Hi, we've got a product to build for university and industrial robotics labs. They want one ready-made cell to try handling jobs on, instead of spending a year bolting machines together. It's a row of four machines: two six-axis arms, a two-armed robot with a turning waist, and a turntable. That makes 26 servo axes. One six-axis arm gets a pointer, the other a gripper for parts up to 1.5 kg. We're a start-up and the first labs are waiting, so don't plan on a year of tooling. After that I expect 40 cells a year. Hardware should stay near €120,000 a cell, controller cabinets apart.

Each of the four arms carries 10 kg, tool included. The six-axis arms must reach 1 m from their first axis to the wrist, and the robot's two arms 700 mm from shoulder to tool face. Neighbours must be able to hand things over. The turntable takes 500 kg, up to 1 m across and sometimes 200 mm off centre, and does half a turn in 2.5 s. Its top sits 705 mm above the slab, to match the labs' trolleys. Keep stray current out of its bearings, but earth whatever is clamped on it. If power or air fails, nothing may drop.

Everything anchors to the slab, 170 mm below a raised floor, with all feet inside a 4.6 m strip and 700 kg in total. It's indoors, with dust and wiping down. Keep cables inside the arms up to the wrist, and keep the list of spare motors short. Cabinets run on 230 V, and air is 6 bar. Tool faces are ISO 9409-1-31.5-4-M5 on the six-axis arms, and four M6 on a 63 mm circle on the robot. We have machining, fabrication and assembly here, and regular suppliers for castings, forgings, mouldings, extrusions, prints, gears, boards, plating and rubber.

The designer's answer:

**What has to be held**

The hardest joint is A2, the shoulder of a six-axis arm. Its tool face is 560 + 515 + 90 = 1,165 mm away at full stretch, so 10 kg alone asks 10 × 9.81 × 1.165 = 114 N m. With the arm's own weight I estimate 230 N m, and 12 N m more if the load's centre lies 120 mm in front of the face, to be confirmed by weighing. On the turntable, 500 kg placed 200 mm off centre tilts the bearing with 981 N m.

**Handing over along the row**

1. *Spacing.* The two-armed robot stands in the middle, with a pedestal 1,880 mm to each side. A six-axis tool face reaches 1,191 mm from A1. The robot's reaches 793 mm from its second axis, L, which the waist can bring to about 1,510 mm from A1. The reaches overlap by some 470 mm. Using the whole 4.6 m strip would put the pedestals at 2,130 mm and leave about 220 mm, with both arms nearly straight. The turntable stands at 1,015 mm, 865 mm from the right-hand arm.

2. *Height.* Pedestals of 622 mm put A2 at 1,022 mm, close to the robot's shoulders at 975 mm. The tube is 194 × 8 mm steel. A2's peak of 459 N m tilts its top by 0.06 mrad, or 0.07 mm at the tool.

**Twenty joints from one hollow actuator**

3. *Three sizes.* Each actuator stacks a strain wave gear, frameless motor, brake and encoder round a cable bore. A single size would shorten the spares list further. But the bought parts of size 32 weigh 4.6 kg against 1.0 kg for size 17, and at the robot's bend joint that adds 3.6 × 9.81 × 0.595 = 21 N m to L. Its 135 mm flange is also wider than the 112 mm wrist tube.

| Size | Joints | Held, N m | Needed, N m |
|---|---|---|---|
| 32 | A2; S, L | 2.7 × 120 × 0.8 = 259 | A2 about 230 + 12 = 242; payload alone 79 on S |
| 25 | A3, U | 1.25 × 120 × 0.8 = 120 | about 90 |
| 17 | R, B | 0.42 × 120 × 0.8 = 40 | 31.4 load, centred 120 mm beyond the tool face, + 5.7 wrist |

   A4 and T use size 17 at 100 to 1, for 33 N m. A1 carries no gravity load. It uses size 32 at 80 to 1, because 300°/s through 120 to 1 would need 6,000 rpm, against 4,000 rpm now.

4. *Forks at A2 and A3.* A one-sided joint has fewer pieces, but leaves all the tilt on the gear's bearing. I add a support bearing opposite the gear. Its bore is 90 mm at A2 and 80 mm at A3, so that plugs and cable clamps are reached through it before the trunnion goes in. One cheek of the elbow fork bolts on, so the arm housing can go in sideways.

5. *Six-axis wrist.* A size 17 actuator is 85 mm long and the wrist fork is 60 mm wide, so it can't go there. Two 100 W motors lie 99 and 156 mm behind the wrist and drive belts to flat strain wave gears, A6's through a mitre pair. A5 holds 22 N m and A6 10 N m. That allows 10 kg about 120 mm in front of the flange, or 100 mm beside its axis.

**The waist and the 500 kg table**

6. *One larger drive for both.* The table's torque would suit size 32. Half a turn in 2.1 s at 165°/s needs 2.85 rad/s², and a centred 500 kg disc, 1 m across, has 62.5 kg m²: 178 N m. Tilt decides instead. Across size 32's 97 mm output, 981 N m is a couple of 10 kN; across 220 mm it is 4.5 kN. So both use a hollow 40 to 1 cycloidal reducer behind a 23 to 69 spur stage. The motor gives 4.8 × 120 × 0.8 = 460 N m.

7. *Insulated plate.* The 500 mm face plate lies on a laminate disc. Eight screws pass through laminate bushes, and four pins in laminate sleeves drive it. At the 1,350 N m peak each pin carries 1,350 / (4 × 0.095) = 3.6 kN. A carbon brush earths the plate past the bearings.

**Lines that twist, and what happens when things fail**

8. *Routing.* Each axis of the four arms has a 4 mm power line and a 4 mm signal line of loose cores without a jacket. Fourteen lines, hose and user line included, enter each six-axis arm, and twelve go on through A1's 32 mm bore; 28 pass the waist. A rubber grip holds them at each hollow joint's output. At A2, A3 and the waist a clamp also sets where the twist ends.

9. *Loss of power or air.* Every axis has a spring-applied brake. A2's gives 5 × 120 = 600 N m before losses. The gripper has a bistable valve, a check valve and a spring. At 6 bar, with 140 N a finger and a friction of 0.15, it holds 42 N, against 15 N for a 1.5 kg part at rest.

10. *Overrun.* A1, A2, A3 and A5 meet buffered stops. A1's is a ductile steel post, meant to bend in a crash and be replaced.

**Making forty a year**

- Links, torso, arm bases and connector boxes: sand castings in A356, cored except for the flat fork cheek, and milled at their seats, the rotating column after heat treatment to T6, which the arm bases need too. We need 80 of each link a year, too few to repay die-casting tools. Milling from solid could not make the closed, hollow shapes. Sand asks for draft, core openings and 3 mm of stock.
- Robot base: cast iron, anchored, where weight does no harm.
- Covers: twelve shapes sintered in PA12, needing no tools. Coarse clearance holes absorb the scatter of printing. Foam gaskets keep dust and wiping water out.
- Pedestals and turntable body: cut plate, pipe and bent sheet in S235, welded, then faced where a machine seats.
- Shafts, motor housings, cable tubes, trunnions and laminate pieces: turned. Spur gears: hobbed in 42CrMo4.
- Panels and brackets: laser-cut, bent where needed. Face plate: flame-cut, ground and milled.
- Cable grips, clamp inserts and gaskets: cut from sheet.
- Bought: reducers, motors, brakes, bearings, belts, connectors, valve and gripper.

**Building and servicing it**

1. Build each actuator on the bench. Gauge the magnet ring and shim the encoder board to a 0.4 mm gap.
2. Weld, machine, paint and anchor the bodies.
3. Build each robot from the base outward: actuator, cable tube and dowel, next link, output screws. Tube and dowel slide home in retaining compound, so no press force crosses the gear's bearing.
4. Thread the lines as each link goes on. Push the grips home, plug in A2 and A3 and screw down their clamps, then close the forks.
5. Fit wrist gears, motors and belts; slotted plates set the tension.
6. Plug in what is left, fit covers and tools, set the zeros and the axis monitor's limits, and test the monitor, the table's interlock and the brakes.

For service, size 32 cable tubes have jacking threads and their dowels a pulling thread, so A2 comes out of its fork again.

**Check against the brief**

- 26 axes: met, 6 + 6 + 13 + 1.
- 10 kg an arm: to be tested. On estimated link weights A2 needs 242 of its motor's 259 N m, and R and B 37 of their 40. That is under a tenth in hand, so the links must be weighed before release, and lightened if they come out heavier. A2's 242 N m is under its gear's 281 N m average limit, but over the 178 N m rating for endless running at 2,000 rpm. A3, U, R and B exceed theirs by less. This trades gear life for a lighter arm; the life left must be worked out from the labs' duty, and larger gears fitted where it is too short.
- Reach: met, 1,101 mm to the six-axis wrist and 793 mm from L to the robot's tool face.
- Handover: met in reach only. The pointer can't grip, and the robot's arms need the labs' own grippers; paths to be tested. So a second gripper, with its adapter, fingers and hoses, comes with each cell to swap in for the pointer, at extra cost. That arm already has the valve and the air ports.
- Table, 500 kg off centre: to be tested; the reducer's tilt capacity must be confirmed. A 1 m load there sweeps 700 mm, so a tall one can meet the robot's turning shoulders and, 865 − 700 = 165 mm from A1, the right-hand arm's turning column. An interlock, which isn't in the cabinets' design yet, must let the table turn such a load only with both parked clear: the waist at −90°, so that the robot has its back to the table and its arms beyond, 1,015 − 700 − 211 = 104 mm away, and the right-hand arm upright with A1 at 0°, 165 − 127 = 38 mm away. The waist turns only with the load's centre on the far side of the table, 1,015 + 200 − 500 = 715 mm from its axis, and the robot's arms within 650 mm of that axis. That A1 turns only with the load's centre on the robot's side, 865 + 200 − 500 = 565 mm from it, and its arm upright. This costs cycle time; is that all right for the labs?
- Half turn in 2.5 s: met by calculation, 2.1 s; about 240 N m with the load 200 mm off centre.
- Height 705 mm: met. Feet within 4.6 m: met, 4.10 m. Anchored below the raised floor: met, but the robot's connector panel reaches down to 115 mm and its service cover to 160 mm, so a floor panel comes up before either opens.
- 700 kg: met on an estimate of 590 kg.
- Insulated and earthed table: met in layout; resistance to be tested.
- Nothing drops; dust and wiping: to be tested. The robot's chest cover, top plate, connector panel and service cover, and the table's two hatches, have no gaskets in the model yet, and need them.
- 1.5 kg in the gripper: met by calculation at rest with air on; fast moves and the spring alone, which must give 14.7 / (2 × 0.15) = 49 N a finger, to be tested.
- Cables inside to the wrist: met for the axes' lines, missed for the six-axis arms' user line and the gripper's two air hoses. The user line ends at a forearm socket, 290 − 96 = 194 mm short of the wrist, and a tool's lead runs outside from there. The hoses leave at the forearm, and limit A6 to half a turn each way. To stay inside up to the wrist, 168 mm further on, they need a redesigned forearm, as does the lead; can you accept hoses and lead outside?
- Tool faces: met. On the robot a mounting plate is screwed over each face, and comes off to bare it.
- Spare motors: met, five types for 26 axes.
- 230 V and 6 bar: met in layout; rectified, 230 × √2 = 325 V feeds the 320 V drives, and the gripper is rated at 6 bar.
- €120,000: not costed; suppliers' prices must be added up before release. Sand castings, printed covers, shared actuators, the common waist and table drive and catalogue gears serve it.

Weak spots:

- The lines' twisting life needs a trial.
- In a crash on A1's stop I estimate 74 MPa in the column's cast nose. As cast it would yield at about 85 MPa, which leaves little margin, so the column is heat-treated to T6, for a yield of about 165 MPa, before it is machined. The post's 30 × 40 mm socket in the as-cast arm base, with 10.5 kN 40 mm above it, sees 10,500 / (30 × 40) × (1 + 6 × 60 / 40) = 88 MPa, so the arm base must go to T6 too. The stop still needs a crash test.
- The waist screws' heads alone would press 20 kN on 106 mm² of cast aluminium: 189 MPa, over twice the casting's yield. Hardened washers, the same as on the table, 25 mm across and 4 mm thick, spread it over π/4 × (25² − 11²) = 396 mm², for 51 MPa. The 30 mm screws still reach 11 mm into the steel output. The washers don't pass the 18 mm driver's holes, so they go in through the chest opening. Settling must still be checked.
- Heavy places in the first castings should be X-rayed.
- The waist, turntable, robot arms, A4 and A6 have no hard stops, and a fault in the controller could run them too far. So a separate safety-rated monitor in the cabinets cuts their drives and closes their brakes just past each range. For A6 that is half a turn each way while a gripper is on.

We can't release the cell until you have answered on the hoses, the lead and the parking. The model that follows doesn't have the redesigned forearm, and doesn't show the second gripper, which comes loose.

design.py (build123d, millimetres) builds the pieces and their assembly, and ends with product, the parts list, where each made piece names the folder of its shop programs. Its other words: bodies: what moves as one, the first standing still; joins: how the copies of a body hold; joints: a tree, each at 0 in the pose drawn; couples: gears, screws, belts and cables; cables: drawn only; order: each copy with the way it comes from, and how far; show: about six seconds of the product at work; stands: false if it is held, hung or bolted down; mounted: what a wall, door or bench holds; carries: the load of its use; yearly: how many are made in a year; spec: the ratings, loads, sizes and flows of such a product; drives: what moves each axis; tools: tool points with their payload. Part 1 of 6:

FILE: design.py
"""Laboratory robot cell: two six-axis arms on pedestals, a dual-arm robot and a turntable, with 26 servo axes and a gripper."""
import math
from bisect import bisect
from collections import defaultdict, namedtuple
from contextlib import contextmanager
from functools import cache, partial
from itertools import accumulate
from types import SimpleNamespace

from build123d import *


X, Y, Z = Vector(1, 0, 0), Vector(0, 1, 0), Vector(0, 0, 1)
UP = (Align.CENTER, Align.CENTER, Align.MIN)
Thread = namedtuple("Thread", "pitch clear head key")
Buffer = namedtuple("Buffer", "d high bolt")
Pin = namedtuple("Pin", "name d length seat")
# rows: where the double layers of lines lie; bond: there is a seat for a bonding wire; high: the lines' height over a clamp's seat
Grip = namedtuple("Grip", "d lines bond rows", defaults=(False, (0,)))
Clamp = namedtuple("Clamp", "name lanes rows high span wall pitch bolt")
# rim and crown: circles (x, y, r) that the outline wraps; gap: the length of rim, round the first circle, that has no screw
Cover = namedtuple("Cover", "rim crown height screws bolt inset seat gap", defaults=(0,))

# ---- The cell, without its room and cabinets. The machines are anchored to the slab, 170 below the room's floor panels
PEDESTAL_X, TABLE_X, TABLE_TURN = 1880, 1015, -5
ARM_POSES = {"left": (39, -108, 109.5, 0, 0, 0), "right": (-31, -100, 100, 0, 0, 0)}  # A1 to A6
DUAL_POSES = {"left": (0, 90, 0, 0, 0, 0), "right": (-7.5, -90, 4, 172, -60, 0)}  # S, L, U, R, B, T

# ---- Fits, threads and foundry allowances
PRESS, SLIP, BIG_SLIP = 0.04, 0.04, 0.16  # on the diameter; the first between ground faces, the last from 190 up
END_FLOAT = 0.3  # between a support bearing's outer ring and its shoulder
BEARING_FIT, HOUSING_FIT, FLOATING_FIT = 0.01, 0.02, 0.02  # interference of an inner ring (k5) and a fixed outer ring (N7); play of a floating one (G7)
SEAM = 1  # running gap between two links
LEAD = 0.5  # lead-in chamfer
PLATE_BREAK = 0.5  # chamfer on the open edges of thick plates and of the waist ring
# Chamfer where milled faces of the large castings meet the cast skin, and on jig-drilled holes from this size up: cut, but not drawn
CAST_BREAK, BROKEN_HOLE = 0.3, 12
STOCK, PRINT, DRAFT = 3, 25, 0.02  # machining stock; length of a core print; its slope
COVER_WALL = 3
GASKET_T, GASKET_GAP, GASKET_W = 2, 1.35, 4.5  # foam, squeezed by a third
THREADS = {2.5: Thread(0.45, 2.9, 4.5, 2), 3: Thread(0.5, 3.4, 5.5, 2.5), 4: Thread(0.7, 4.5, 7, 3), 5: Thread(0.8, 5.5, 8.5, 4),
           6: Thread(1, 6.6, 10, 5), 8: Thread(1.25, 9, 13, 6), 10: Thread(1.5, 11, 16, 8), 12: Thread(1.75, 13.5, 18, 10),
           20: Thread(1.5, 20.5, 30, 10)}
DOWEL_D, DOWEL_L = 4, 14
DOWEL, PULL_DOWEL, PULL_THREAD = Pin("Dowel", DOWEL_D, DOWEL_L, 8), Pin("Pull dowel", 6, 20, 12), 4  # the thread draws pins and tubes out
PIN_D, PIN_L, PIN_SEAT, PIN_FIT = 8, 16, 10, 0.01  # hardened locating pins, how deep they are pressed in, and their oversize (m6)
PIN_PLAY, PIN_SLOT = 0.02, 1  # a pin's play in a gear's output or across a slot; by how much a slot is longer than wide
NOTCH_D, NOTCH_DEPTH = 7, 1.5  # the zero marks
SEAM_W, SEAM_DEPTH = 2, 0.8  # the seams round the barrels are cast in
EARTH_PATCH, EARTH_WASHER = 0.3, 0.8  # depth of the face that is ground bare and masked; the serrated washer on it
O_RING, O_RING_GLAND = 2.5, (3.3, 2)  # cord; width and depth of its room


# ---- Hollow actuators in three sizes. z = 0 is the output face; the motor lies toward -z
def actuator_size(**sizes):
    s = SimpleNamespace(**sizes)
    s.back = -s.rise - s.depth  # the gear's rear face
    s.stack_top = s.back - WINDING_GAP - s.ends
    s.stack_end = s.stack_top - s.stack
    s.wall = s.stack_end - s.ends - WINDING_GAP  # inside of the motor housing's end wall
    s.rear = s.wall - THIN_BEARING_W - 1
    s.brake_end = s.rear - s.brake
    s.post = s.brake_end - BOARD_POST
    s.board = s.post - SHIM[2]
    s.tail = s.board - BOARD_T  # the mouth of the bush in the cable tube's free end
    s.track = 2 * s.pole_pairs * s.pole / math.pi  # diameter of the encoder's master track
    s.signal = -(s.bore + s.signal_plug) / 2 - 1  # where the signal plug lies on the board
    s.ribbon = round(math.sqrt(s.lead ** 2 - RIBBON_Y ** 2), 1)  # its hole lies over the end winding, as the phases' does
    s.ring = 2 * s.bolt + 2  # thickness of the link's seat ring
    s.brake_seat = s.bearing[0] - 1
    s.board_pcd = round(s.track) + 12
    s.half_pitch = 180 / s.count  # the angle of the dowel and of the first flange screw
    s.gear = f"{s.name} ratio {s.ratio}"
    s.rated, s.peak = math.floor(min(s.motor_nm * s.ratio * EFFICIENCY, s.torques[1])), s.torques[2]
    return s


WINDING_GAP, THIN_BEARING_W, BOARD_T, STUB, TUBE_SEAT, AIR_GAP, EFFICIENCY = 1.5, 7, 1.6, 12, 5, 0.6, 0.8
STATOR_LAND, BOND = 4, 0.2  # a short land centres the stator; above it the bore is wider, for a glue line of 0.12
BRAKE_PILOT, BRAKE_DISC, BRAKE_AIR, SPLINES = 2, (-7, -4), 0.15, 8  # the disc lies so far behind the motor housing, with air on both sides
RING_GAP, RING_T, RING_SEAT, SENSOR_GAP, SENSOR_H, TRACK_STEP = 0.5, 3, 1.5, 0.4, 0.9, 3.6  # the nonius track lies a step inside the master
SHIM = (3, 6, 0.5)  # DIN 988; the ring's depth under the posts is gauged, and shims of 0.1 to 1 bring the sensors' gap within 0.05
BOARD_POST = RING_GAP + RING_T + SENSOR_GAP + SENSOR_H - SHIM[2]
MOTOR_TURN, TIE_ANGLES, BOARD_ANGLES, LEAD_HOLE, CORE_D = Rot(0, 0, 90), (60, 180, 300), (53, 127, 245), 4, 1.3
RIBBON_D, RIBBON_HOLE, RIBBON_Y, RIBBON_REACH = 1.2, 2.5, -16, 4.5  # the leads of thermistor and brake coil, and how far off their plug lies
GEAR_SPIGOT, BRAKE_THREAD = 1.5, 5.8
PLUG_W, PLUG_HEIGHT, PLUG_SHIFT, PLUG_EAR, LINE_HEIGHT = 8, 12, 1, 1.5, 8.6
PLUG_SCREW, PLUG_BACK, PLUG_JOINT, PLUG_MOUTH, SIGNAL_MOUTH, SIGNAL_TIE = -11, -8, 7, 17, 4, 11  # along the plugs
BUSH_LIP, BUSH_WALL, BUSH_L = 1.5, 0.5, 8
LINK_CLAMP, ELBOW_CLAMP = Clamp("Link", 5, (0,), 11.5, 24, 2, 33, 2.5), Clamp("Elbow", 4, (0,), 11.5, 20, 2, 29, 2.5)
CLAMP_PLACE, CLAMP_LIP, BOARD_EDGE = (-1.5, 34), 1, 30  # in the forks a clamp stands on the brake, beside the board
# torques: the gear's rating at 2000 rpm, the most that it bears on average, and its repeated peak, in N m
SIZE_32 = actuator_size(name=32, flange=135, thick=11, pcd=124, bolt=5, screw=20, count=12, body=112, depth=22, rise=25, bore=36, shaft=44,
                        output=97, out_pcd=76, out_bolt=6, out_screw=20, pilot=58, web=10, tie_pcd=98, tie=4, tie_screw=60,
                        stator=85, stack=26, ends=5.5, gap=63, rotor=51, bearing=(40, 52), brake=13, lead=37, pole_pairs=64, pole=1.28,
                        board_d=107, signal_plug=25, dowel=PULL_DOWEL, clamp=LINK_CLAMP,
                        ratio=120, torques=(178, 281, 459), motor_nm=2.7, watts=1000, brake_nm=5, grams=(2050, 780, 270, 590, 225, 680))
SIZE_25 = actuator_size(name=25, flange=115, thick=9, pcd=102, bolt=4, screw=16, count=8, body=90, depth=19, rise=21, bore=29, shaft=35,
                        output=76, out_pcd=60, out_bolt=5, out_screw=16, pilot=45, web=9, tie_pcd=80, tie=3, tie_screw=50,
                        stator=70, stack=18, ends=5, gap=51, rotor=40, bearing=(35, 47), brake=12, lead=31, pole_pairs=64, pole=1.28,
                        board_d=85, signal_plug=20, dowel=DOWEL, clamp=ELBOW_CLAMP,
                        ratio=120, torques=(87, 140, 217), motor_nm=1.25, watts=500, brake_nm=2, grams=(1100, 400, 140, 270, 110, 390))
SIZE_17 = actuator_size(name=17, flange=84, thick=6, pcd=74, bolt=3, screw=12, count=6, body=64, depth=15, rise=20, bore=19, shaft=24,
                        output=54, out_pcd=42, out_bolt=4, out_screw=16, pilot=32, web=8, tie_pcd=57, tie=3, tie_screw=45,
                        stator=50, stack=14, ends=4, gap=37, rotor=28, bearing=(25, 37), brake=11, lead=21.5, pole_pairs=32, pole=1.5,
                        board_d=62, signal_plug=20, dowel=DOWEL, clamp=None,
                        ratio=100, torques=(31, 51, 70), motor_nm=0.42, watts=200, brake_nm=0.8, grams=(430, 180, 60, 110, 40, 175))
A1_SIZE = actuator_size(**{**vars(SIZE_32), "ratio": 80, "torques": (153, 217, 395)})  # 4000 rpm at A1's full speed
WRIST_SIZE = actuator_size(**{**vars(SIZE_17), "ratio": 120})  # R and B: 40 N m, for a load of 31.4 and the wrist's own 5.7
SIZES = (SIZE_32, SIZE_25, SIZE_17)

# ---- Geared drive of the waist and the turntable. z = 0 is the output face
CYCLO = SimpleNamespace(flange=294, thick=42, pcd=274, bolt=10, screw=60, count=8, body=256, neck=236, depth=24, rise=90, bore=40, shaft=50,
                        output=220, out_pcd=190, out_bolt=10, out_screw=30, web=15, tube_head=60,
                        recess=3, spigot=5.5, ratio=40, rated=460, peak=1350)
OUTPUT_SCREWS, OUTPUT_PINS = (15, 45, 135, 165, 195, 225, 315, 345), (75, 105, 255, 285)  # twelve places
WAIST_PINS = OUTPUT_PINS[::2]  # the torso, which is clamped metal on metal, takes two opposite pins; the insulated face plate takes all four
DRIVE_PIN_D, DRIVE_PIN_L, DRIVE_PIN_SEAT = 10, 35, 20
CYCLO_BACK = -CYCLO.rise - CYCLO.depth
CASE_D, CASE_ROOM, CASE_DEPTH, CASE_H, CASE_PCD = 250, 190, 30, 50, 222
CASE_END, CASE_FLOOR, TUBE_SEAL = CYCLO_BACK - CASE_H, CYCLO_BACK - CASE_DEPTH, (38, 52, 7)
GREASE_PORTS, PORT_THREAD, PORT_SEAT = ((-30, 75), (-30, -75)), 6, 13  # in, and out with the air
GEAR_MODULE, GEAR_TEETH, PINION_TEETH, GEAR_W, BACKLASH = 1.5, 69, 23, 18, 0.1
GEAR_CENTRES = GEAR_MODULE * (GEAR_TEETH + PINION_TEETH) / 2
SERVO = SimpleNamespace(side=100, corner=132, length=190, plate=10, pilot=95, pcd=115, bolt=6, count=4, shaft=19, reach=40, socket=8)  # IEC 60072 FF115
MOTOR_SPIGOT, SHAFT_COLLAR, SPACER_L, END_WASHER_T, END_SCREW = 2.5, (25, 3), 20, 4, (6, 16)
PINION_Z = SHAFT_COLLAR[1] + SPACER_L  # the pinion stands 1 proud of the shaft's end, so that the end screw clamps it
GEAR_Z = CASE_END + PINION_Z
KEY, KEYWAY_FLOOR, KEYWAY_TOP = (6, 6, 14), SERVO.shaft / 2 - 3.5, SERVO.shaft / 2 + 2.8  # DIN 6885
# The waist's lines hang from a grip in the centre tube's head, and twist between it and a clamp under the gear case
WAIST_ROW, WAIST_GRIP_D, WAIST_GRIP_SEAT = 5, 44, 5
WAIST_CLAMP = Clamp("Waist", 7, (-WAIST_ROW, WAIST_ROW), 12, 34, 3, 48, 4)
BRACKET_SHIFT, BRACKET_DROP, BRACKET_ARM, BRACKET_STEM, BRACKET_FOOT, BRACKET_CORNER = 14, 135, (-29, 12), (35, 75), 30, 3
BRACKET_SCREWS = ((45, 19), (65, 19))

# ---- Six-axis arm. In each link X runs along it, Z is the pitch axis and the parting lies on z = 0.
PEDESTAL_D, PEDESTAL_WALL, PEDESTAL_TOP, TOP_PLATE, TOP_T = 194, 8, 622, 216, 18
TOP_FACING, TOP_ISLAND, FOOT_PINS = 2, 136, ((0, 90), (0, -90))  # faced after welding, but for the middle; two pins locate the arm
FOOT_PLATE, FOOT_T, ANCHOR_HOLE = 340, 20, 18
# The controller keeps these ranges. Just beyond them A1, A2, A3 and A5 meet buffered stops.
ARM_RANGES = ((-170, 170), (-190, 45), (-120, 156), (-185, 185), (-120, 120), (-350, 350))
ARM_SPEEDS = (300, 225, 225, 360, 310, 430)
A1_HEIGHT, A2_HEIGHT, A2_OFFSET, LINK_ARM, A4_OFFSET, FOREARM, A4_FACE, FLANGE_REACH = 229, 400, 25, 560, 25, 515, 225, 90
A2_X, WRIST_X = A2_HEIGHT - A1_HEIGHT, FOREARM - A4_FACE
ARM_WALL, BASE_WALL, COLUMN_WALL, COLUMN_FLOOR, LINK_ARM_WALL, FOREARM_WALL = 8, 19, 17, 27, 10, 6
DRIVER_HOLE, FOREARM_HOLE, WAIST_HOLE, KEY_HOLE = 14, 8, 18, 4  # a straight driver's way to the screws of A1, A4, the waist and R
BLANKING_PLUGS = {"Blanking plug": (DRIVER_HOLE, 16), "Forearm bung": (FOREARM_HOLE, 6), "Torso bung": (WAIST_HOLE, 12), "Roll link bung": (KEY_HOLE, 6)}
A2_STOPS, A3_STOPS = ((Buffer(30, 25, 6), -80), (Buffer(30, 22, 6), 66)), ((Buffer(30, 30, 6), -44), (Buffer(25, 8, 6), 45))  # and y
A5_STOPS = ((Buffer(10, 6, 3), 35), (Buffer(10, 6, 3), -35))
ARM_FOOT, ARM_FOOT_T, ARM_FOOT_HOLES, ARM_FOOT_CORNER = 208, 16, 164, 16
BASE_LOW_D, BASE_TOP_D, BASE_NECK, BASE_WINDOW, BASE_WINDOW_X = 198, 212, 150, 64, 112
BOX_OUTLINE = ((25, -46, 10), (85, -64, 10), (180, -52, 10), (180, 52, 10), (85, 64, 10), (25, 46, 10))
NECK_OUTLINE = ((22, 0, 10), *BOX_OUTLINE[:3], (183, 0, 10), *BOX_OUTLINE[3:])
BOX_DEPTH, BOX_LID, BOX_WALL, BOX_TAPER, BOX_SOCKETS = 50, 6, 4, 7, ((88, 24), (103, -24))  # power, signals
BOX_SCREWS = ((40, 38), (40, -38), (165, 43), (165, -43))
INTERFACE_BOARD, INTERFACE_HOLES, INTERFACE_X, STANDOFF = (36, 56), 46, 54, 8
INTERFACE_PLUGS = ((10, -23), (-11, 23), (11, 23), (-11, -23))  # cabinet, encoders twice, battery
BATTERY, BATTERY_HOLES, BATTERY_X, BOX_EARTH = (17, 52, 16), 60, 168, (78, 50)
# The A1 stop is a ductile post. It bears 240 N m unharmed; the drive's peak puts 150 on it, and 28 MPa on its polyurethane pad.
# In a crash at full speed (315 J) it bends by about 45 degrees at 8 to 10.5 kN, and is then replaced with its pads.
# That force gives the nose 60 MPa of bending and 25 of torsion: 74 together, where the casting yields at 165 in T6, and at 85 as cast.
STOP_D, STOP_T, STOP_H, STOP_DEPTH, STOP_ROOT, STOP_X, STOP_Y = 30, 12, 58, 40, 10, 190, 128
STOP_TIP, STOP_PAD, STOP_PAD_Z = (22, 12), (20, 25, 3), 40  # the tip is tapered, to clear the column
NOSE, NOSE_W, NOSE_ROOT, NOSE_FLARE = ((-2, 76), (-2, 127), (4, 127), (18, 110), (22, 103), (22, 86), (14, 76)), 24, 110, 8
STOP_WEDGE = round(math.degrees(math.asin((NOSE_W / 2 + STOP_PAD[2] + STOP_T / 2) / STOP_Y)), 1)  # so the nose meets the pad flat
# rows: x, y from, y to, half width along Z, fullness of the section
COLUMN_ROWS = ((-3, -110, 110, 110, 2), (8, -110, 110, 111, 2), (35, -107, 94, 120, 2.4), (70, -100, 84, 134, 3), (115, -86, 93, 148, 3.4),
               (165, -60, 104, 152, 3.5), (251, -55, 105, 152, 3.5))
COLUMN_HEAD, COLUMN_SIDE, COLUMN_FORK = 80, 112, 68
COLUMN_SLOT = ((68, -150), (68, 26), (8, 88), (8, 150), (290, 150), (290, -150))
COLUMN_COVER = Cover(((A2_X, 25, 66), (50, 24, 20), (50, -28, 20)), ((A2_X - 4, 24, 44), (62, 18, 12), (62, -20, 12)), 20, 3, 5, 8, 6)
COLUMN_GEAR_COVER = COLUMN_COVER._replace(crown=((A2_X - 3, 25, 52), (74, 18, 14), (74, -20, 14)), height=35)
LINK_ROWS = ((-78, -78, 78, 95, 4), (12, -77, 77, 95, 4), (55, -66, 66, 82, 4), (110, -58, 52, 66, 4.5), (190, -52, 39, 62, 5), (270, -46, 41, 65, 5),
             (320, -46, 46, 74, 4.6), (375, -57, 57, 96, 4), (440, -65, 65, 102, 4), (548, -73, 73, 102, 4), (634, -74, 74, 102, 4))
LINK_FOOT, LINK_HEAD, LINK_SIDE, LINK_FORK, CHEEK_START = 78, 74, 80, 60, 284
LINK_SLOT = ((410, -110), (410, 28), (345, 60), (345, 110), (670, 110), (670, -110))
LINK_COVER = Cover(((LINK_ARM, 0, 63), (400, 0, 47)), ((LINK_ARM - 4, 0, 42), (408, 0, 30)), 23, 8, 4, 7, 4)
LINK_LUG, LINK_LUG_TOP = ((594, 66, 9), (584, 48, 15)), 77
LINK_RIB, LINK_RIB_R, LINK_RIB_H, LINK_RIB_ANGLE = (50, 320), 7, 2, 55  # from and to; the slope of the skin where it stands
CHEEK_SCREWS, CHEEK_INNER_SCREWS = ((300, 22), (300, -22)), ((380, 15), (380, -15), (397, 21), (397, -21))  # the inner ones lie under the cover
CHEEK_DOWELS, LINK_CLAMP_X, LINK_CLAMP_Z = ((318, 0), (396, 0)), 424, 74
COLUMN_LUG, COLUMN_LUG_TOP, COLUMN_REAR_THREADS = ((240, -23, 12), (226, -13, 18)), 96, (22, -109, 14)
BADGE, BADGE_PLACE, BADGE_HOLES, BADGE_HOLE_D = (22, 48), (54, -2), 24, 4
HOUSING_ROWS = ((-71, -72, 70, 82, 4), (10, -76, 69, 82, 4), (50, -79, 54, 76, 4), (90, -79, 33, 62, 4), (135, -78, 28, 55, 4),
                (190, -76, 26, 53, 3.4), (227, -75, 25, 51, 2.4))
HOUSING_HEAD, HOUSING_THREAD = 71, (89, -21)
HOUSING_LID = Cover(tuple((133 + x, y, 9) for x, y in ((25, 20), (-25, 20), (-25, -20), (25, -20))),
                    tuple((133 + x, y, 8) for x, y in ((24, 19), (-24, 19), (-24, -19), (24, -19))), 5, 4, 3, 4.5, 2)  # under the A4 plugs
FOREARM_ROWS = ((-3, -50, 50, 51, 2.4), (18, -50, 50, 57, 3.6), (50, -50, 50, 66, 4.6), (130, -48, 48, 70, 5.4), (210, -45, 45, 70, 6),
                (282, -41, 41, 70, 6), (331, -41, 41, 70, 6))
FOREARM_HEAD, FOREARM_SIDE, WRIST_FORK = 41, 48, 30
FOREARM_SLOT = ((229, 27), (194, 70), (360, 70), (360, -70), (194, -70), (229, -27))
GEAR_SIDE_COVER = Cover(((WRIST_X, 0, 38.5), (158, 33, 12), (158, -33, 12)), ((WRIST_X - 2, 0, 27), (168, 22, 9), (168, -22, 9)),
                        21, 8, 3, 4.5, 4, 130)
BELT_SIDE_COVER = Cover(((WRIST_X, 0, 38.5), (110, 34, 12), (110, -34, 12)), ((WRIST_X - 2, 0, 27), (120, 23, 9), (120, -23, 9)),
                        21, 8, 3, 4.5, 4, 150)
FOREARM_LID = Cover(((85, 33, 12), (34, 29, 12), (34, -29, 12), (85, -33, 12)),
                    ((84, 30, 10), (38, 25, 10), (38, -25, 10), (84, -30, 10)), 8, 4, 3, 4.5, 4)
USER_PORT_X, GAUGE_X, AIR_PORTS = 96, 165, ((122, 31), (122, -31))
# The support bearings of A2 and A3 are so wide that the plugs and the clamp are reached through them.
# At the radius gauge, a 4 mm pin through the cheek masters A2 at -90 and A3 at 90
TRUNNION = SimpleNamespace(name="Trunnion", ring="Fork bearing", bearing=(90, 106, 8), fit=-PRESS, seat=93, length=8, flange=106, thick=4,
                           pcd=100, bolt=3, screw=10, bore=83, gauge=60)
ELBOW_TRUNNION = SimpleNamespace(name="Elbow trunnion", ring="Elbow bearing", bearing=(80, 96, 8), fit=-PRESS, seat=83, length=8, flange=96, thick=4,
                                 pcd=90, bolt=3, screw=10, bore=73, gauge=56)
TRUNNION_FLOAT = 0.5  # between a trunnion's shoulder and its bearing's inner ring

# ---- Its wrist
WRIST_BARREL, WRIST_NOSE, WRIST_WALL, WRIST_RECESS, WRIST_FLAT = 74, 70, 6, 2, 126
A5_GEAR = SimpleNamespace(flange=62, thick=7, pcd=54.5, bolt=3, body=47, depth=7, rise=15, output=42, out_pcd=32, out_bolt=3, count=6, web=8,
                          shaft_end=-38, ratio=100, rated=22, peak=54)
A6_GEAR = SimpleNamespace(flange=62, thick=7, pcd=54.5, bolt=3, body=47, depth=7, rise=24, output=40, out_pcd=31.5, out_bolt=5, count=4,
                          shaft_end=-81, ratio=80, rated=10, peak=30)  # its output is the tool flange, ISO 9409-1-31.5-4-M5
FLANGE_BORE, FLANGE_PIN, FLANGE_PIN_SEAT, CAP_H, WRIST_SCREWS = 20, 5, 10, 10, 6
WRIST_TRUNNION = SimpleNamespace(bearing=(30, 42, 7), fit=FLOATING_FIT, seat=44, length=14, flange=62, thick=4, pcd=54, bolt=3, screw=10, bore=13.5)
WRIST_MOTOR = SimpleNamespace(side=42, corner=55, length=84, plate=6, pilot=30, pcd=46, bolt=4, count=2, shaft=8, reach=17, socket=7)
CROSS_BEARING, INPUT_BEARING, SHAFT_FLAT, A5_DOWELS = (8, 16, 5), (8, 28, 9), 3.5, (90, 270)
BELT_PITCH, BELT_W, PULLEY_TEETH, A5_BELT_TEETH, A6_BELT_TEETH = 3, 6, 24, 90, 128
A5_SPAN, A6_SPAN = ((teeth - PULLEY_TEETH) * BELT_PITCH / 2 for teeth in (A5_BELT_TEETH, A6_BELT_TEETH))
PULLEY_R, HUB_D, PULLEY_HUB = PULLEY_TEETH * BELT_PITCH / (2 * math.pi), 18, 5.5
MOTOR_PLATE, MOTOR_PLATE_T, MOTOR_PLATE_HOLES = (48, 62), 3, 54
MITRE_TEETH, MITRE_R, MITRE_TOE, MITRE_HUB = 24, 12, 9, 22

# ---- Its tools
ADAPTER_D, ADAPTER_T, GRIPPER, GRIPPER_SCREWS = 58, 14, (44, 64, 50), ((15, 18), (-15, -18))
JAW, JAW_Y, JAW_STROKE, FINGER, FINGER_HOLES = (16, 12, 18), 17, 5, (30, 20, 108), (5, 13)
GRIPPER_PORTS = ((-8, 10), (8, 22))
POINTER_D, POINTER_L = 16, 70

# ---- Dual-arm robot. It has six axes an arm: L and U are parallel, on one link under one cover.
DUAL_RANGES = ((-180, 180), (-110, 110), (-135, 135), (-180, 180), (-110, 110), (-180, 180))
DUAL_SPEEDS = (170, 170, 170, 200, 200, 400)
WAIST_RANGE, WAIST_SPEED = (-170, 170), 130
WAIST_SEAT, DUAL_BASE, DUAL_BASE_CORNER, DUAL_BASE_WALL = 572, 410, 45, 10
DUAL_DOME = ((290, 381), (194, 507), (193, 540), (186, 562), (184, 575))  # radius, height
ARCH_BLEND = 30
DUAL_FOOT, DUAL_FOOT_T, DUAL_ANCHORS, DUAL_DECK = 500, 22, (228, 140), 24
SERVICE, SERVICE_WINDOW, PANEL_Z, BASE_TAPER, SHEET_T = (180, 200), 136, 250, 1.1, 3
PANEL, PANEL_WINDOW, PANEL_T = (260, 290), (216, 246), 6
WAIST_RING, SKIRT, NECK, RING_Z, TORSO_WALL, RING_WALL = 365, 416, 364, (-88, -42), 8, 14
SHOULDER_X, SHOULDER_Y, SHOULDER_Z, SHOULDER_R, SPLAY = 242, -158, 313, 77, 10
WING_FRONT, WING_BACK, WING_FLAT, WING_ROOT = -176, 90, 165, (148, 62, 36)
TRUNK_ROWS = ((-206, 138, 250), (-170, 174, 258), (0, 184, 264), (150, 176, 258), (197, 139, 248), (211, 60, 240))  # y, half width, top
CHEST_Y, CHEST_Z, CHEST_COVER = -203, 145, (262, 196)
TORSO_TOP, TOP_PLATE_SIZE, TOP_PLATE_Y, TOP_BOX = 392, (130, 60), -24, (62, 46, 42)
FRONT_PADS, FRONT_PAD_Z, TOP_BOLTS, TOP_PAD = 48, (311, 358), (150, 186), (58, 22)
GROMMET_D, GROMMET_L, GROMMET_Z = 8, 12, 22
ZERO_PLATE, ZERO_HOLES = (84, 30), 64
# In the arm's links X runs along the link, Y is the pitch axis and the parting lies on z = 0.
LINK_WALL = 5
BIG_BARREL, ELBOW_BARREL, WRIST_TUBE, TOOL_TUBE = 144, 136, 112, 110
S_REACH, L_REACH, LOWER_ARM, R_FACE, B_REACH, T_FACE, CRANK = 104, 150, 235, 245, 115, 186, 17
SHOULDER_SLANT, SHOULDER_FACE = 23, 33
ROLL_NECK = ((9, -3, 49), (14, -3, 49), (72, -30, 22))  # x, y, radius
RIB_D, RIB_H, SHOULDER_RIB, WRIST_RIB, ELBOW_PORT_Y, BEND_PORT_Y = 16, 5, 50, 10, -54, 36  # the ribs carry zero marks
LOWER_SEAM, UPPER_SEAM, BEND_SEAM = 16, 205, 160
L_WINDOW, U_WINDOW = 104, 90  # the openings over the lower arm's hubs, for their screws and the lines
UPPER_GUSSET, GUSSET_DEPTH = 180, 36  # where the blend from the cover's seat runs into the tube
BEND_PAD, BEND_PAD_Z = ((110, 43, 5), (56, 43, 5), (56, 27, 5), (110, 27, 5)), 49
ROLL_RING_PCD, ROLL_RING, ROLL_RING_SEAT = 101, (-63, -45, -27, -9, 9, 27, 45, 63), 8
LOWER_SIDE, UPPER_SIDE, ROLL_SIDE, BEND_SIDE, BEND_FLOOR, TOOL_SKIRT = 78, -76, -57, 56, 64, 10
SHOULDER_COVER = Cover(((-14, 0, 62), (43, 0, 46)), ((-6, 0, 22), (26, 0, 16)), 19, 8, 4, 7, 4)
LOWER_COVER = Cover(((0, 0, 70), (LOWER_ARM, 0, 66)), ((42, 0, 38), (LOWER_ARM - 42, 0, 36)), 46, 14, 4, 7, 8)
UPPER_COVER = Cover(((0, 0, 66), (118, 0, 42)), ((14, 0, 34), (84, 0, 24)), 62, 10, 4, 7, 8)
ROLL_COVER = Cover(((B_REACH, 0, 54), (44, 0, 42)), ((B_REACH - 6, 0, 28), (62, 0, 22)), 50, 8, 4, 7, 8)
BEND_COVER = Cover(((0, 0, 54), (92, 0, 40)), ((6, 0, 28), (68, 0, 22)), 44, 8, 4, 7, 8)
TOOL_FLANGE_D, TOOL_FLANGE_T, TOOL_PCD, TOOL_BORE, TOOL_PILOT = 108, 9, 63, 17, 80  # 4 x M6 and two 6 mm pins on the 63 mm circle
TOOL_END_D, TOOL_END_T = 120, 28

# ---- Turntable
TABLE_RANGE, TABLE_SPEED = (-185, 185), 165  # half a turn in 2.1 s, a whole one in 3.2 s
LOADING_HEIGHT, FACE_PLATE_D, FACE_PLATE_T, FACE_PLATE_BORE, INSULATION = 705, 500, 29, 100, 3
TABLE_BODY, TABLE_FLAT, TABLE_WALL, DECK_T = 434, 228, 6, 25
TABLE_FOOT = 500
TABLE_OUTPUT = LOADING_HEIGHT - FACE_PLATE_T - INSULATION
DECK_FACING = 1  # the reducer's seat is faced and bored after welding
DECK_TOP = TABLE_OUTPUT - CYCLO.rise + DECK_FACING
SHELL_H = DECK_TOP - DECK_T - FOOT_T
HATCH, HATCH_WINDOW, HATCH_Z, HATCH_SCREWS, PLUG_Z = (170, 218), (120, 170), 283, ((-65, 98), (65, 98), (0, -98)), 518
SPARE_SCREW = (0, -120)  # under the hatch, for an earth strap
HATCH_SOCKETS = ((22, -25), (-22, -55))  # motor with brake, and encoder
BUSH_D, BUSH_NECK, BUSH_DEPTH, WASHER = 30, 14, 21, (10.5, 25, 4)
SLEEVE_BOND = 0.3  # on the diameter: each pin sleeve finds its pin, and is set there in epoxy
FIXTURE_PCD, FIXTURE_BOLT, FIXTURE_PIN = 340, 12, 12  # six threads and two H7 holes hold and locate the fixture
DECK_COVER, DECK_COVER_PLACE, DECK_COVER_SCREWS = (50, 96), (187, -58), ((0, 38), (0, -38))
BRUSH_D, BRUSH_X, SIDE_BLOCK, SIDE_BLOCK_Y = 50, -178, (100, 112, 25), -58

# ---- Harness
# An axis has two lines, each of loose, greased ETFE cores in a screening braid and a PTFE wrap (0.4 a side), with no jacket, so that the
# cores slide on each other as a joint twists them. Power: 4 cores of 0.5 mm2, 600 V, 1.3 across, which lay up to 3.2. Signals: up to 12
# cores of 0.14 mm2, 0.8 across, which lay up to 3.2 too.
CABLE_D, CABLE_BEND, LANE = 4, 12.5, 4.1
GRIP_T, GRIP_SQUEEZE, GRIP_TOOTH, GRIP_SLIT, LUG_T = 4, 0.4, 0.9, 0.6, 1
GRIPS = {"32": Grip(SIZE_32.bore - 4, 12), "A1": Grip(SIZE_32.bore - 4, 12, True), "L": Grip(SIZE_32.bore - 4, 10, True),
         "25": Grip(SIZE_25.bore - 4, 10), "17": Grip(SIZE_17.bore - 4, 6), "B": Grip(SIZE_17.bore - 4, 4), "T": Grip(SIZE_17.bore - 4, 2),
         "waist": Grip(WAIST_GRIP_D, 14, rows=WAIST_CLAMP.rows)}
BOND_D, BOND_LANE, BOND_BOSS = 2.4, 3 * LANE, 14  # a bonding wire of 1.5 mm2, in a lane that the lines have left
BUNDLE = [(lane, layer) for lane in (3, -3, -2, 2, 1, -1, 0) for layer in (0.5, -0.5)]  # power and signal lines, in the order in which they leave
USER_LEADS = {"left": ((38, 0, 92), (85, 0, 76)), "right": ((18, 0, 58),)}  # the free ends, beyond the tool ends
A2_LAY, A3_LAY = 289, 90.5  # the angles at which the bundle enters these joints
VALVE, VALVE_PLACE, VALVE_HOLES, AIR_INLET, COUPLING_HOLE = (38, 15, 20), (60, 20), 28, (144, 20), 10.5
# Rectangular connectors to EN 175301-801, sizes 6B and 16B
POWER = SimpleNamespace(name="Power", size="6B", poles=24, length=60, cable=14, side_entry=True)
SIGNAL = SimpleNamespace(name="Signal", size="16B", poles=72, length=93, cable=12, side_entry=False)
CONNECTOR_W, CONNECTOR_H, CONNECTOR_FLANGE, HOOD_H, GLAND_L, INSERT_W, INSERT_DEPTH = 43, 27, 4, 40, 14, 34, 12


# ======== Frames and plain features

def frame(origin, z, x=None):
    return Location(Plane(origin, x_dir=x or (Y if abs(z.X) > 0.9 else X), z_dir=z))


def lift(at, z):
    return at * Pos(0, 0, z)


def flip(at, z=0):
    return at * Pos(0, 0, z) * Rot(180, 0, 0)


def point(at, *local):
    return (at * Pos(*local)).position


def way(at, local=Z):
    return point(at, *local) - at.position


def ring(at, pcd, angles, start=0):
    """Places on a bolt circle: a count, or the angles."""
    angles = [start + k * 360 / angles for k in range(angles)] if isinstance(angles, int) else angles
    return [at * Rot(0, 0, a) * Pos(pcd / 2, 0, 0) for a in angles]


def spots(at, places):
    return [at * Pos(x, y, 0) for x, y in places]


def corners(x, y):
    return [(x, y), (-x, y), (-x, -y), (x, -y)]


HERE, HALF_TURN = Location(), Rot(0, 0, 180)


def rod(d, z0, z1, at=HERE, mode=Mode.ADD):
    with Locations(*[lift(a, z0) for a in (at if isinstance(at, list) else [at])]):
        Cylinder(d / 2, z1 - z0, align=UP, mode=mode)


def hole(d, z0, z1, at=HERE):
    rod(d, z0, z1, at, Mode.SUBTRACT)


def block(x, y, z0, z1, at=HERE, mode=Mode.ADD):
    with Locations(*[lift(a, z0) for a in (at if isinstance(at, list) else [at])]):
        Box(x, y, z1 - z0, align=UP, mode=mode)


def spun(outline, at=HERE):
    """The solid of revolution of a closed outline of (radius, z)."""
    return Solid.revolve(Face(Wire.make_polygon([(r, 0, z) for r, z in outline])), 360, Axis.Z).moved(at * Rot(0, 0, 37))


def prism(outline, z0, z1, at=HERE):
    wire = outline if isinstance(outline, Wire) else Wire.make_polygon(outline)
    return Solid.extrude(Face(wire), Z * (z1 - z0)).moved(lift(at, z0))


def hull(circles, inset=0):
    """The outline that wraps circles (x, y, r), listed anticlockwise."""
    normals = [math.atan2(b[1] - a[1], b[0] - a[0]) - math.acos((a[2] - b[2]) / math.dist(a[:2], b[:2]))
               for a, b in zip(circles, (*circles[1:], circles[0]))]
    arcs = []
    for (x, y, r), start, end in zip(circles, (normals[-1], *normals), normals):
        turns = [start + f * ((end - start) % math.tau) for f in (0, 0.5, 1)]
        arcs.append([(x + (r - inset) * math.cos(t), y + (r - inset) * math.sin(t)) for t in turns])
    return Wire([e for a, b in zip(arcs, (*arcs[1:], arcs[0])) for e in (Edge.make_three_point_arc(*a), Edge.make_line(a[2], b[0]))])


def tub(circles, levels, at):
    """A faceted body on one outline; levels are (z, inset)."""
    return Solid.make_loft([hull(circles, inset).moved(lift(at, z)) for z, inset in levels], ruled=True)


# ======== Sculpted bodies

def section(x, y0, y1, high, n, slope):
    """A full oval across X that leans in from the parting by slope, the draft."""
    y, half, edges = (y0 + y1) / 2, (y1 - y0) / 2, []
    lean = min(slope * high, 0.6 * half)
    turns = [k * math.pi / 400 for k in range(401)]
    rise = [abs(math.sin(t)) ** (2 / n) if 0 < k < 400 else 0 for k, t in enumerate(turns)]
    for top in (high, -high):
        fine = [(x, y + (half - lean * r) * math.copysign(abs(math.cos(t)) ** (2 / n), math.cos(t)), top * r) for t, r in zip(turns, rise)]
        run = [0, *accumulate(map(math.dist, fine, fine[1:]))]
        marks = [(bisect(run, s := run[-1] * k / 16) - 1, s) for k in range(1, 16)]
        between = [Vector(fine[i]) + (Vector(fine[i + 1]) - Vector(fine[i])) * ((s - run[i]) / (run[i + 1] - run[i])) for i, s in marks]
        tangents = [Vector(0, -lean, side * top).normalized() * (run[-1] / 16) for side in (1, -1)]
        edges.append(Edge.make_spline([Vector(fine[0]), *between, Vector(fine[-1])], tangents, parameters=list(range(17)), scale=False))
    return Wire(edges)


def barrel_end(row, depth):
    """Rows that close an end as a barrel about Z."""
    x, y0, y1, high, n = row
    y = (y0 + y1) / 2
    return [(x + depth * (1 - math.sqrt(1 - f * f)), y + (y0 - y) * f, y + (y1 - y) * f, high * (1 - (1 - f) ** 4 * 1.1), n)
            for f in (0.12, 0.2, 0.3, 0.4, 0.5, 0.6, 0.7, 0.8, 0.87, 0.93, 0.97, 0.99, 1)]


def even(rows, count=36):
    """Rows at even steps, on curves that pass through the given ones without overshoot."""
    steps = [math.hypot(b[0] - a[0], max(abs(v - u) for u, v in zip(a[1:4], b[1:4]))) for a, b in zip(rows, rows[1:])]
    rates = [[(v - u) / h for u, v in zip(a, b)] for a, b, h in zip(rows, rows[1:], steps)]
    slopes = [rates[0], *([2 * p * q / (p + q) if p * q > 0 else 0 for p, q in zip(a, b)] for a, b in zip(rates, rates[1:])), rates[-1]]
    out = []
    for i in range(count):
        s, k = i * sum(steps) / (count - 1), 0
        while k < len(steps) - 1 and s > steps[k]:
            s, k = s - steps[k], k + 1
        t, h = s / steps[k], steps[k]
        out.append([(1 + 2 * t) * (1 - t) ** 2 * a + t * (1 - t) ** 2 * h * p + t * t * (3 - 2 * t) * b + t * t * (t - 1) * h * q
                    for a, b, p, q in zip(rows[k], rows[k + 1], slopes[k], slopes[k + 1])])
    return out


@cache
def body(rows, wall=0, start=0, end=0):
    """A smooth solid through rows, or the room inside its wall; start and end are the radii of barrel ends."""
    rows = [(x, y0 + wall, y1 - wall, high - wall, n) for x, y0, y1, high, n in rows]
    if start:
        rows = barrel_end((rows[0][0] + wall, *rows[0][1:]), start - wall) + rows[1:]
    if end:
        rows = rows[:-1] + barrel_end((rows[-1][0] - wall, *rows[-1][1:]), wall - end)[::-1]
    rows = even(rows)
    near = zip([rows[0], *rows], [*rows[1:], rows[-1]])
    steep = [min(math.hypot(1, max(abs(b[1] - a[1]), abs(b[2] - a[2])) / (b[0] - a[0])), 4) for a, b in near]
    return Solid.make_loft([section(*row, math.tan(math.radians(1.5)) * s) for row, s in zip(rows, steep)])


def slot(outline, half, grow=0, below=0):
    """The gap of a fork, or with grow the gap and the walls round it."""
    wire = Wire.make_polygon(outline)
    wire = wire.fillet_2d(8, wire.vertices())
    if grow:
        return prism(wire.offset_2d(grow + 1), -half - grow, half + grow)
    widest = wire.offset_2d(DRAFT * (half + below))
    return Solid.make_loft([wire.offset_2d(0.01).moved(Pos(0, 0, -half - below)), widest, wire.offset_2d(0.01).moved(Pos(0, 0, half))], ruled=True)


def on_floor(a, b, y, half):
    """The place at y on the floor of a fork, whose outline runs from a to b there and is half deep; z points into the gap."""
    normal = Vector(b[1] - a[1], a[0] - b[0]).normalized()
    return frame(Vector(a[0] + (b[0] - a[0]) * (y - a[1]) / (b[1] - a[1]), y) - normal * (DRAFT * half + 0.2), normal, Z)


def buffer_cuts(buffers):
    return [cut for b, at in buffers for cut in tapped([at], b.bolt, 2 * b.bolt, True)]


def buffer_seats(buffers):
    """Flats in the drafted floor of a fork, as part of its core."""
    for b, at in buffers:
        rod(b.d + 1, 0, 5, at)


def core_print(d, z0, z1, at=HERE):
    add(spun([(0, z0), (d / 2, z0), (d / 2 - DRAFT * (z1 - z0), z1), (0, z1)], at))


def window_print(circles, land, depth, at):
    return tub(circles, [(-depth, land), (PRINT, land + DRAFT * (depth + PRINT))], at)


def between_sides(half):
    Box(2000, 2000, 2 * half, mode=Mode.INTERSECT)


# ======== Machined features. Each lies at a place whose z points at the tool.

Cut = namedtuple("Cut", "kind at d depth more", defaults=(0, 0, None))


def faced(at, outline, height=8, open_sides=True):
    """A flat on z = 0, over a diameter or a rectangle (x0, y0, x1, y1)."""
    return [Cut("face", at, outline, height, open_sides)]


def bored(at, d, depth, cored=False, lead=LEAD):
    return [Cut("bore", at, d, depth, (d - 2 * STOCK if cored else 0, lead))]


def ring_faced(at, d, island, height):
    return [Cut("ring", at, d, height, island)]


def zero_marks(at, r, angles, length=8):
    """Notches in a rim of radius r, cut in the set-up of the joint's seat. Lined up across the seam, they show the motor turn in which zero lies."""
    return [cut for place in ring(at, 2 * (r - NOTCH_DEPTH) + NOTCH_D, angles) for cut in bored(place, NOTCH_D, length, lead=0)]


def earth_patch(at, d):
    return faced(at, (-d - 3, -d - 3, d + 3, d + 3), 1)


def bond_cuts(at):
    """The bare seat and the thread of a bonding lug"""
    return faced(at, BOND_BOSS + 4, STOCK + 1, False) + tapped([at], 4, 10)


def back_faced(at, d, through):
    """A flat that looks away from the tool, cut through a bore, or from the +x side if there is none."""
    return [Cut("back", at, d, 6, through)]


def drilled(places, d, depth):
    return [Cut("drill", at, d, depth) for at in places]


def sunk(places, d, depth):
    return [Cut("sink", at, d, depth) for at in places]


def tapped(places, d, depth, through=False):
    return [Cut("tap", at, d, depth, through) for at in places]


def reamed(places, d, depth, through=True):
    return [Cut("ream", at, d, depth, through) for at in places]


def slotted(places, width, depth, through=True):
    """Slots along each place's x. A pin in one bears on the flanks, and is free along it."""
    return [Cut("slot", at, width, depth + 0.5 * through) for at in places]


def hole_and_slot(face, pins, depth):
    """For two locating pins: the hole fixes the place, and the slot, which points at it, the direction."""
    (x0, y0), (x1, y1) = pins
    toward = Rot(0, 0, math.degrees(math.atan2(y1 - y0, x1 - x0)))
    return slotted([face * Pos(x0, y0) * toward], PIN_D + PIN_FIT + PIN_PLAY, depth, False) + reamed([face * Pos(x1, y1)], PIN_D, depth, False)


def slot_outline(width):
    return hull([(side * PIN_SLOT / 2, 0, width / 2) for side in (1, -1)])


def pilot_hole(cut):
    """Diameter and full-diameter depth of the drill that goes before a tap or reamer."""
    if cut.kind == "tap":
        pitch = THREADS[cut.d].pitch
        return round(cut.d - pitch, 2), cut.depth + (3.6 if cut.more else 2) * pitch
    return cut.d - 0.2, cut.depth + (2 if cut.more else 1)


def full_depth(cut):
    """How far a tap or reamer goes: past the far side of a through hole."""
    return cut.depth + cut.more * (2 * THREADS[cut.d].pitch if cut.kind == "tap" else 1.2)


def cutter(cut):
    kind, at, d, depth, more = cut
    if kind == "face" and isinstance(d, tuple):
        return prism([(d[0], d[1]), (d[2], d[1]), (d[2], d[3]), (d[0], d[3])], 0, depth, at)
    if kind == "slot":
        return prism(slot_outline(d), -depth, 0.1, at)
    r = d / 2
    if kind == "ring":
        return spun([(more / 2, 0), (r, 0), (r, depth), (more / 2, depth)], at)
    if kind == "face":
        outline = [(r, depth), (r, 0)]
    elif kind == "back":
        outline = [(r, 0), (r, -depth)]
    elif kind == "bore" and more[1]:
        outline = [(r + more[1] + 0.1, 0.1), (r, -more[1]), (r, -depth)]
    elif kind in ("tap", "ream"):
        core, deep = pilot_hole(cut)
        full = full_depth(cut)
        return spun([(0, 0.1), (r, 0.1), (r, -full), (core / 2, -full), (core / 2, -deep), (0, -deep - 0.18 * core)], at)
    else:
        outline = [(r, 0.1), (r, -depth - (0.3 if kind == "drill" else 0))]
    return spun([(0, outline[0][1]), *outline, (0, outline[-1][1])], at)


def machine(cuts):
    add([cutter(cut) for cut in cuts], mode=Mode.SUBTRACT)


def machined_casting(skin, cores, cuts):
    with BuildPart() as casting:
        add(skin)
        for core in cores:
            add(core, mode=Mode.SUBTRACT)
        machine(cuts)
    return casting.part


def socket_cuts(at, s, rim=SEAM, over=160):
    """The seat of an actuator: rim, room for its flange, centring bore and threads."""
    seat = lift(at, -s.rise)
    return (faced(lift(at, -rim), over) + bored(lift(at, -rim), s.flange + 2, s.rise - rim, cored=True) + bored(seat, s.body, s.ring + 1, cored=True)
            + tapped(ring(seat, s.pcd, s.count, s.half_pitch), s.bolt, s.ring, through=True))


def socket_core(at, s, wall_d, rim=SEAM):
    hole(wall_d, -s.rise - s.ring, 60, at)
    rod(s.body - 2 * STOCK, -s.rise - s.ring - 2, -s.rise + STOCK + 1, at)
    core_print(s.flange + 2 - 2 * STOCK, -s.rise + STOCK, PRINT - rim, at)


def hub_holes(at, s, dowel):
    return (bored(at, s.pilot, s.web + STOCK + 1, cored=True) + drilled(ring(at, s.out_pcd, s.count), THREADS[s.out_bolt].clear, s.web)
            + reamed(ring(at, s.out_pcd, [dowel]), s.dowel.d, s.web))


def hub_seat(s):
    return s.out_pcd + THREADS[s.out_bolt].head + 3

def hub_cuts(at, s, over, open_sides=True):
    """The face that bolts to an actuator's output, cut from the actuator's side."""
    return faced(flip(at), over, 8, open_sides) + hub_holes(flip(at), s, -s.half_pitch) + back_faced(flip(at, s.web), hub_seat(s), s.pilot)


def fork_hub_cuts(at, s):
    """The same in the cheek of a fork, cut from outside."""
    return faced(lift(at, s.web), hub_seat(s), 6, False) + hub_holes(lift(at, s.web), s, s.half_pitch) + back_faced(at, s.output + 2, s.pilot)


def hub_core(at, s, wall_d):
    hole(wall_d, -30, s.web + 2, at)
    rod(s.pilot - 2 * STOCK, -PRINT, s.web + 4, at)


# ======== Turned pieces: steps (diameter, z from, z to) outside and inside; a pair of diameters is a cone

Turned = namedtuple("Turned", "outside inside cuts edge", defaults=((), (), 0.3))


def contour(steps, sign, edge):
    """The (radius, z) line of the steps, with every outer corner chamfered; sign is 1 outside and -1 inside."""
    ends = [[v / 2 for v in (d if isinstance(d, tuple) else (d, d))] for d, _, _ in steps]
    line = []
    for k, ((r0, r1), (_, z0, z1)) in enumerate(zip(ends, steps)):
        low = r0 == r1 and (k == 0 or sign * (r0 - ends[k - 1][1]) > edge + 0.1)
        high = r0 == r1 and (k == len(steps) - 1 or sign * (r1 - ends[k + 1][0]) > edge + 0.1)
        line += [(r0 - sign * edge, z0), (r0, z0 + edge)] if low else [(r0, z0)]
        line += [(r1, z1 - edge), (r1 - sign * edge, z1)] if high else [(r1, z1)]
    return [p for p, q in zip(line, [None, *line]) if p != q]


def turned(t):
    inside = contour(t.inside, -1, t.edge) if t.inside else [(0, t.outside[0][1]), (0, t.outside[-1][2])]
    with BuildPart() as piece:
        with BuildSketch(Plane.XZ):
            Polygon(*contour(t.outside, 1, t.edge), *inside[::-1], align=None)
        revolve(axis=Axis.Z)
        if t.cuts:
            machine(t.cuts)
    return piece.part


# ======== Covers

def cover_screws(cover, at=HERE):
    """Places round a cover's rim, with x pointing outward: one at each corner, or evenly spaced from the first."""
    line = hull(cover.rim, cover.inset)
    arcs = [min(line.edges().filter_by(GeomType.CIRCLE), key=lambda e: (e.arc_center - Vector(x, y)).length) for x, y, _ in cover.rim]
    marks = [line.param_at_point(arc @ 0.5) for arc in arcs]
    if cover.gap:
        free = cover.gap / line.length
        marks = [(marks[0] + free / 2 + k * (1 - free) / (cover.screws - 1)) % 1 for k in range(cover.screws)]
    elif cover.screws != len(arcs):
        marks = [(marks[0] + k / cover.screws) % 1 for k in range(cover.screws)]
    return [at * Pos(round((line @ u).X, 1), round((line @ u).Y, 1)) * Rot(0, 0, math.degrees(math.atan2(-(line % u).X, (line % u).Y)))
            for u in marks]


def dome(cover, wall=0):
    levels = ((0, 0), (0.04, 0.3), (0.2, 0.6), (0.55, 0.87), (1, 1))  # share of the way from rim to crown, share of the height
    low, high = -bool(wall), cover.height - wall
    outlines = [hull([[a + t * (b - a) for a, b in zip(*pair)] for pair in zip(cover.rim, cover.crown)], wall * (1 - t / 2)) for t, _ in levels]
    return Solid.make_loft([outline.moved(Pos(0, 0, low + h * (high - low))) for outline, (_, h) in zip(outlines, levels)])


def notch(r):
    """The outline of a groove that runs from a screw outward."""
    return hull(((0, 0, r), (15, 0, r)))


def screw_groove(cover):
    return THREADS[cover.bolt].head / 2 + 0.7


def make_cover(cover):
    """A domed shell with its screws sunk in grooves; it stands on a foot at each screw, which sets the gasket's squeeze."""
    groove, places = screw_groove(cover), cover_screws(cover)
    with BuildPart() as room:
        add(dome(cover, COVER_WALL))
        add([prism(notch(groove + 2), -2, cover.height, at) for at in places], mode=Mode.SUBTRACT)
    with BuildPart() as shell:
        add(dome(cover))
        add(room.part, mode=Mode.SUBTRACT)
        add([prism(notch(groove), cover.seat, cover.height + 1, at) for at in places], mode=Mode.SUBTRACT)
        hole(1.2 * cover.bolt, -1, cover.seat + 1, places)  # ISO 273 coarse, for the scatter of printing
        add(prism(hull(cover.rim, -5), -1, GASKET_GAP).cut(*[prism(notch(groove - 0.7), -2, 3, at) for at in places]), mode=Mode.SUBTRACT)
    return shell.part


def gasket_sketch(rim, places=(), groove=0):
    """One closed band under a rim; it passes inside the screws."""
    with BuildSketch() as opening:
        add(Face(hull(rim, GASKET_W)))
        for at in places:
            add(Face(notch(groove + 2.5)).moved(at), mode=Mode.SUBTRACT)
    with BuildSketch() as band:
        add(Face(hull(rim, 0.3)))
        add([opening.sketch, *(Face(notch(groove - 0.4)).moved(at) for at in places)], mode=Mode.SUBTRACT)
    return band.sketch


def cover_gasket_sketch(cover):
    return gasket_sketch(cover.rim, cover_screws(cover), screw_groove(cover))


def cut_from_sheet(sketch, thick):
    with BuildPart() as piece:
        extrude(sketch, amount=thick, dir=Z)
    return piece.part


def make_gasket(cover):
    return cut_from_sheet(cover_gasket_sketch(cover), GASKET_T)


def cover_threads(at, cover, through=False):
    return tapped(cover_screws(cover, at), cover.bolt, 2 * cover.bolt + 1.5, through)


def cover_face(at, cover):
    box = hull(cover.rim, -6).bounding_box()
    return faced(at, tuple(round(v) for v in (box.min.X, box.min.Y, box.max.X, box.max.Y))) + cover_threads(at, cover)


def cover_bosses(at, cover):
    hole(3 * cover.bolt, -4 * cover.bolt, STOCK - 0.5, cover_screws(cover, at))


def cover_window(at, cover, depth, land):
    """The opening under a cover, with its core print and the bosses for the screws."""
    add(window_print(cover.rim, land, depth, at))
    cover_bosses(at, cover)


# ======== Flat pieces: an outline with windows, cut from sheet, and the holes that are machined afterwards

# holes: (x, y, d); windows: (x, y, w, h, r); broken: the faces whose outline is chamfered
Flat = namedtuple("Flat", "outline corner thick holes windows cuts broken", defaults=((), (), (), ()))


def flat_sketch(f):
    with BuildSketch() as sketch:
        Polygon(*f.outline, align=None)
        fillet(sketch.vertices(), f.corner)
        for x, y, d in f.holes:
            with Locations((x, y)):
                Circle(d / 2, mode=Mode.SUBTRACT)
        for x, y, w, h, r in f.windows:
            with Locations((x, y)):
                RectangleRounded(w, h, r, mode=Mode.SUBTRACT)
    return sketch.sketch


def faces_at(shape, at):
    """The flat faces that lie on z = 0 of a place, and look along its z."""
    return [face for face in shape.faces().filter_by(GeomType.PLANE)
            if face.normal_at().dot(way(at)) > 0.9999 and abs((face.center() - at.position).dot(way(at))) < 0.01]


def flat_piece(f):
    with BuildPart() as plate:
        extrude(flat_sketch(f), amount=f.thick, dir=Z)
        if f.cuts:
            machine(f.cuts)
        for at in f.broken:
            chamfer(faces_at(plate.part, at)[0].outer_wire().edges(), PLATE_BREAK)
    return plate.part


def oblong(w, h):
    return corners(w / 2, h / 2)


def clear_holes(places, bolt):
    return [(x, y, THREADS[bolt].clear) for x, y in places]


# ======== Standard parts

def hexagon(across):
    return [(across / math.sqrt(3) * math.cos(k * math.pi / 3), across / math.sqrt(3) * math.sin(k * math.pi / 3)) for k in range(6)]


def make_screw(d, length):
    """ISO 4762 socket cap screw."""
    with BuildPart() as screw:
        rod(d, -length, 0)
        rod(THREADS[d].head, 0, d)
        add(prism(hexagon(THREADS[d].key), 0.45 * d, d), mode=Mode.SUBTRACT)
    return screw.part


def make_end_screw():
    """ISO 7380 button head screw."""
    d, length = END_SCREW
    with BuildPart() as screw:
        rod(1.75 * d, 0, 0.55 * d)
        fillet(screw.edges().sort_by(Axis.Z)[-1], 0.46 * d)
        rod(d, -length, 0)
        add(prism(hexagon(4), 0.2 * d, d), mode=Mode.SUBTRACT)
    return screw.part


def make_set_screw():
    with BuildPart() as screw:
        rod(3, -5, 0)
        add(prism(hexagon(1.5), -1.5, 0), mode=Mode.SUBTRACT)
    return screw.part


def make_dowel(d, length=DOWEL_L):
    return turned(Turned([(d, 0, length)], edge=d / 10))
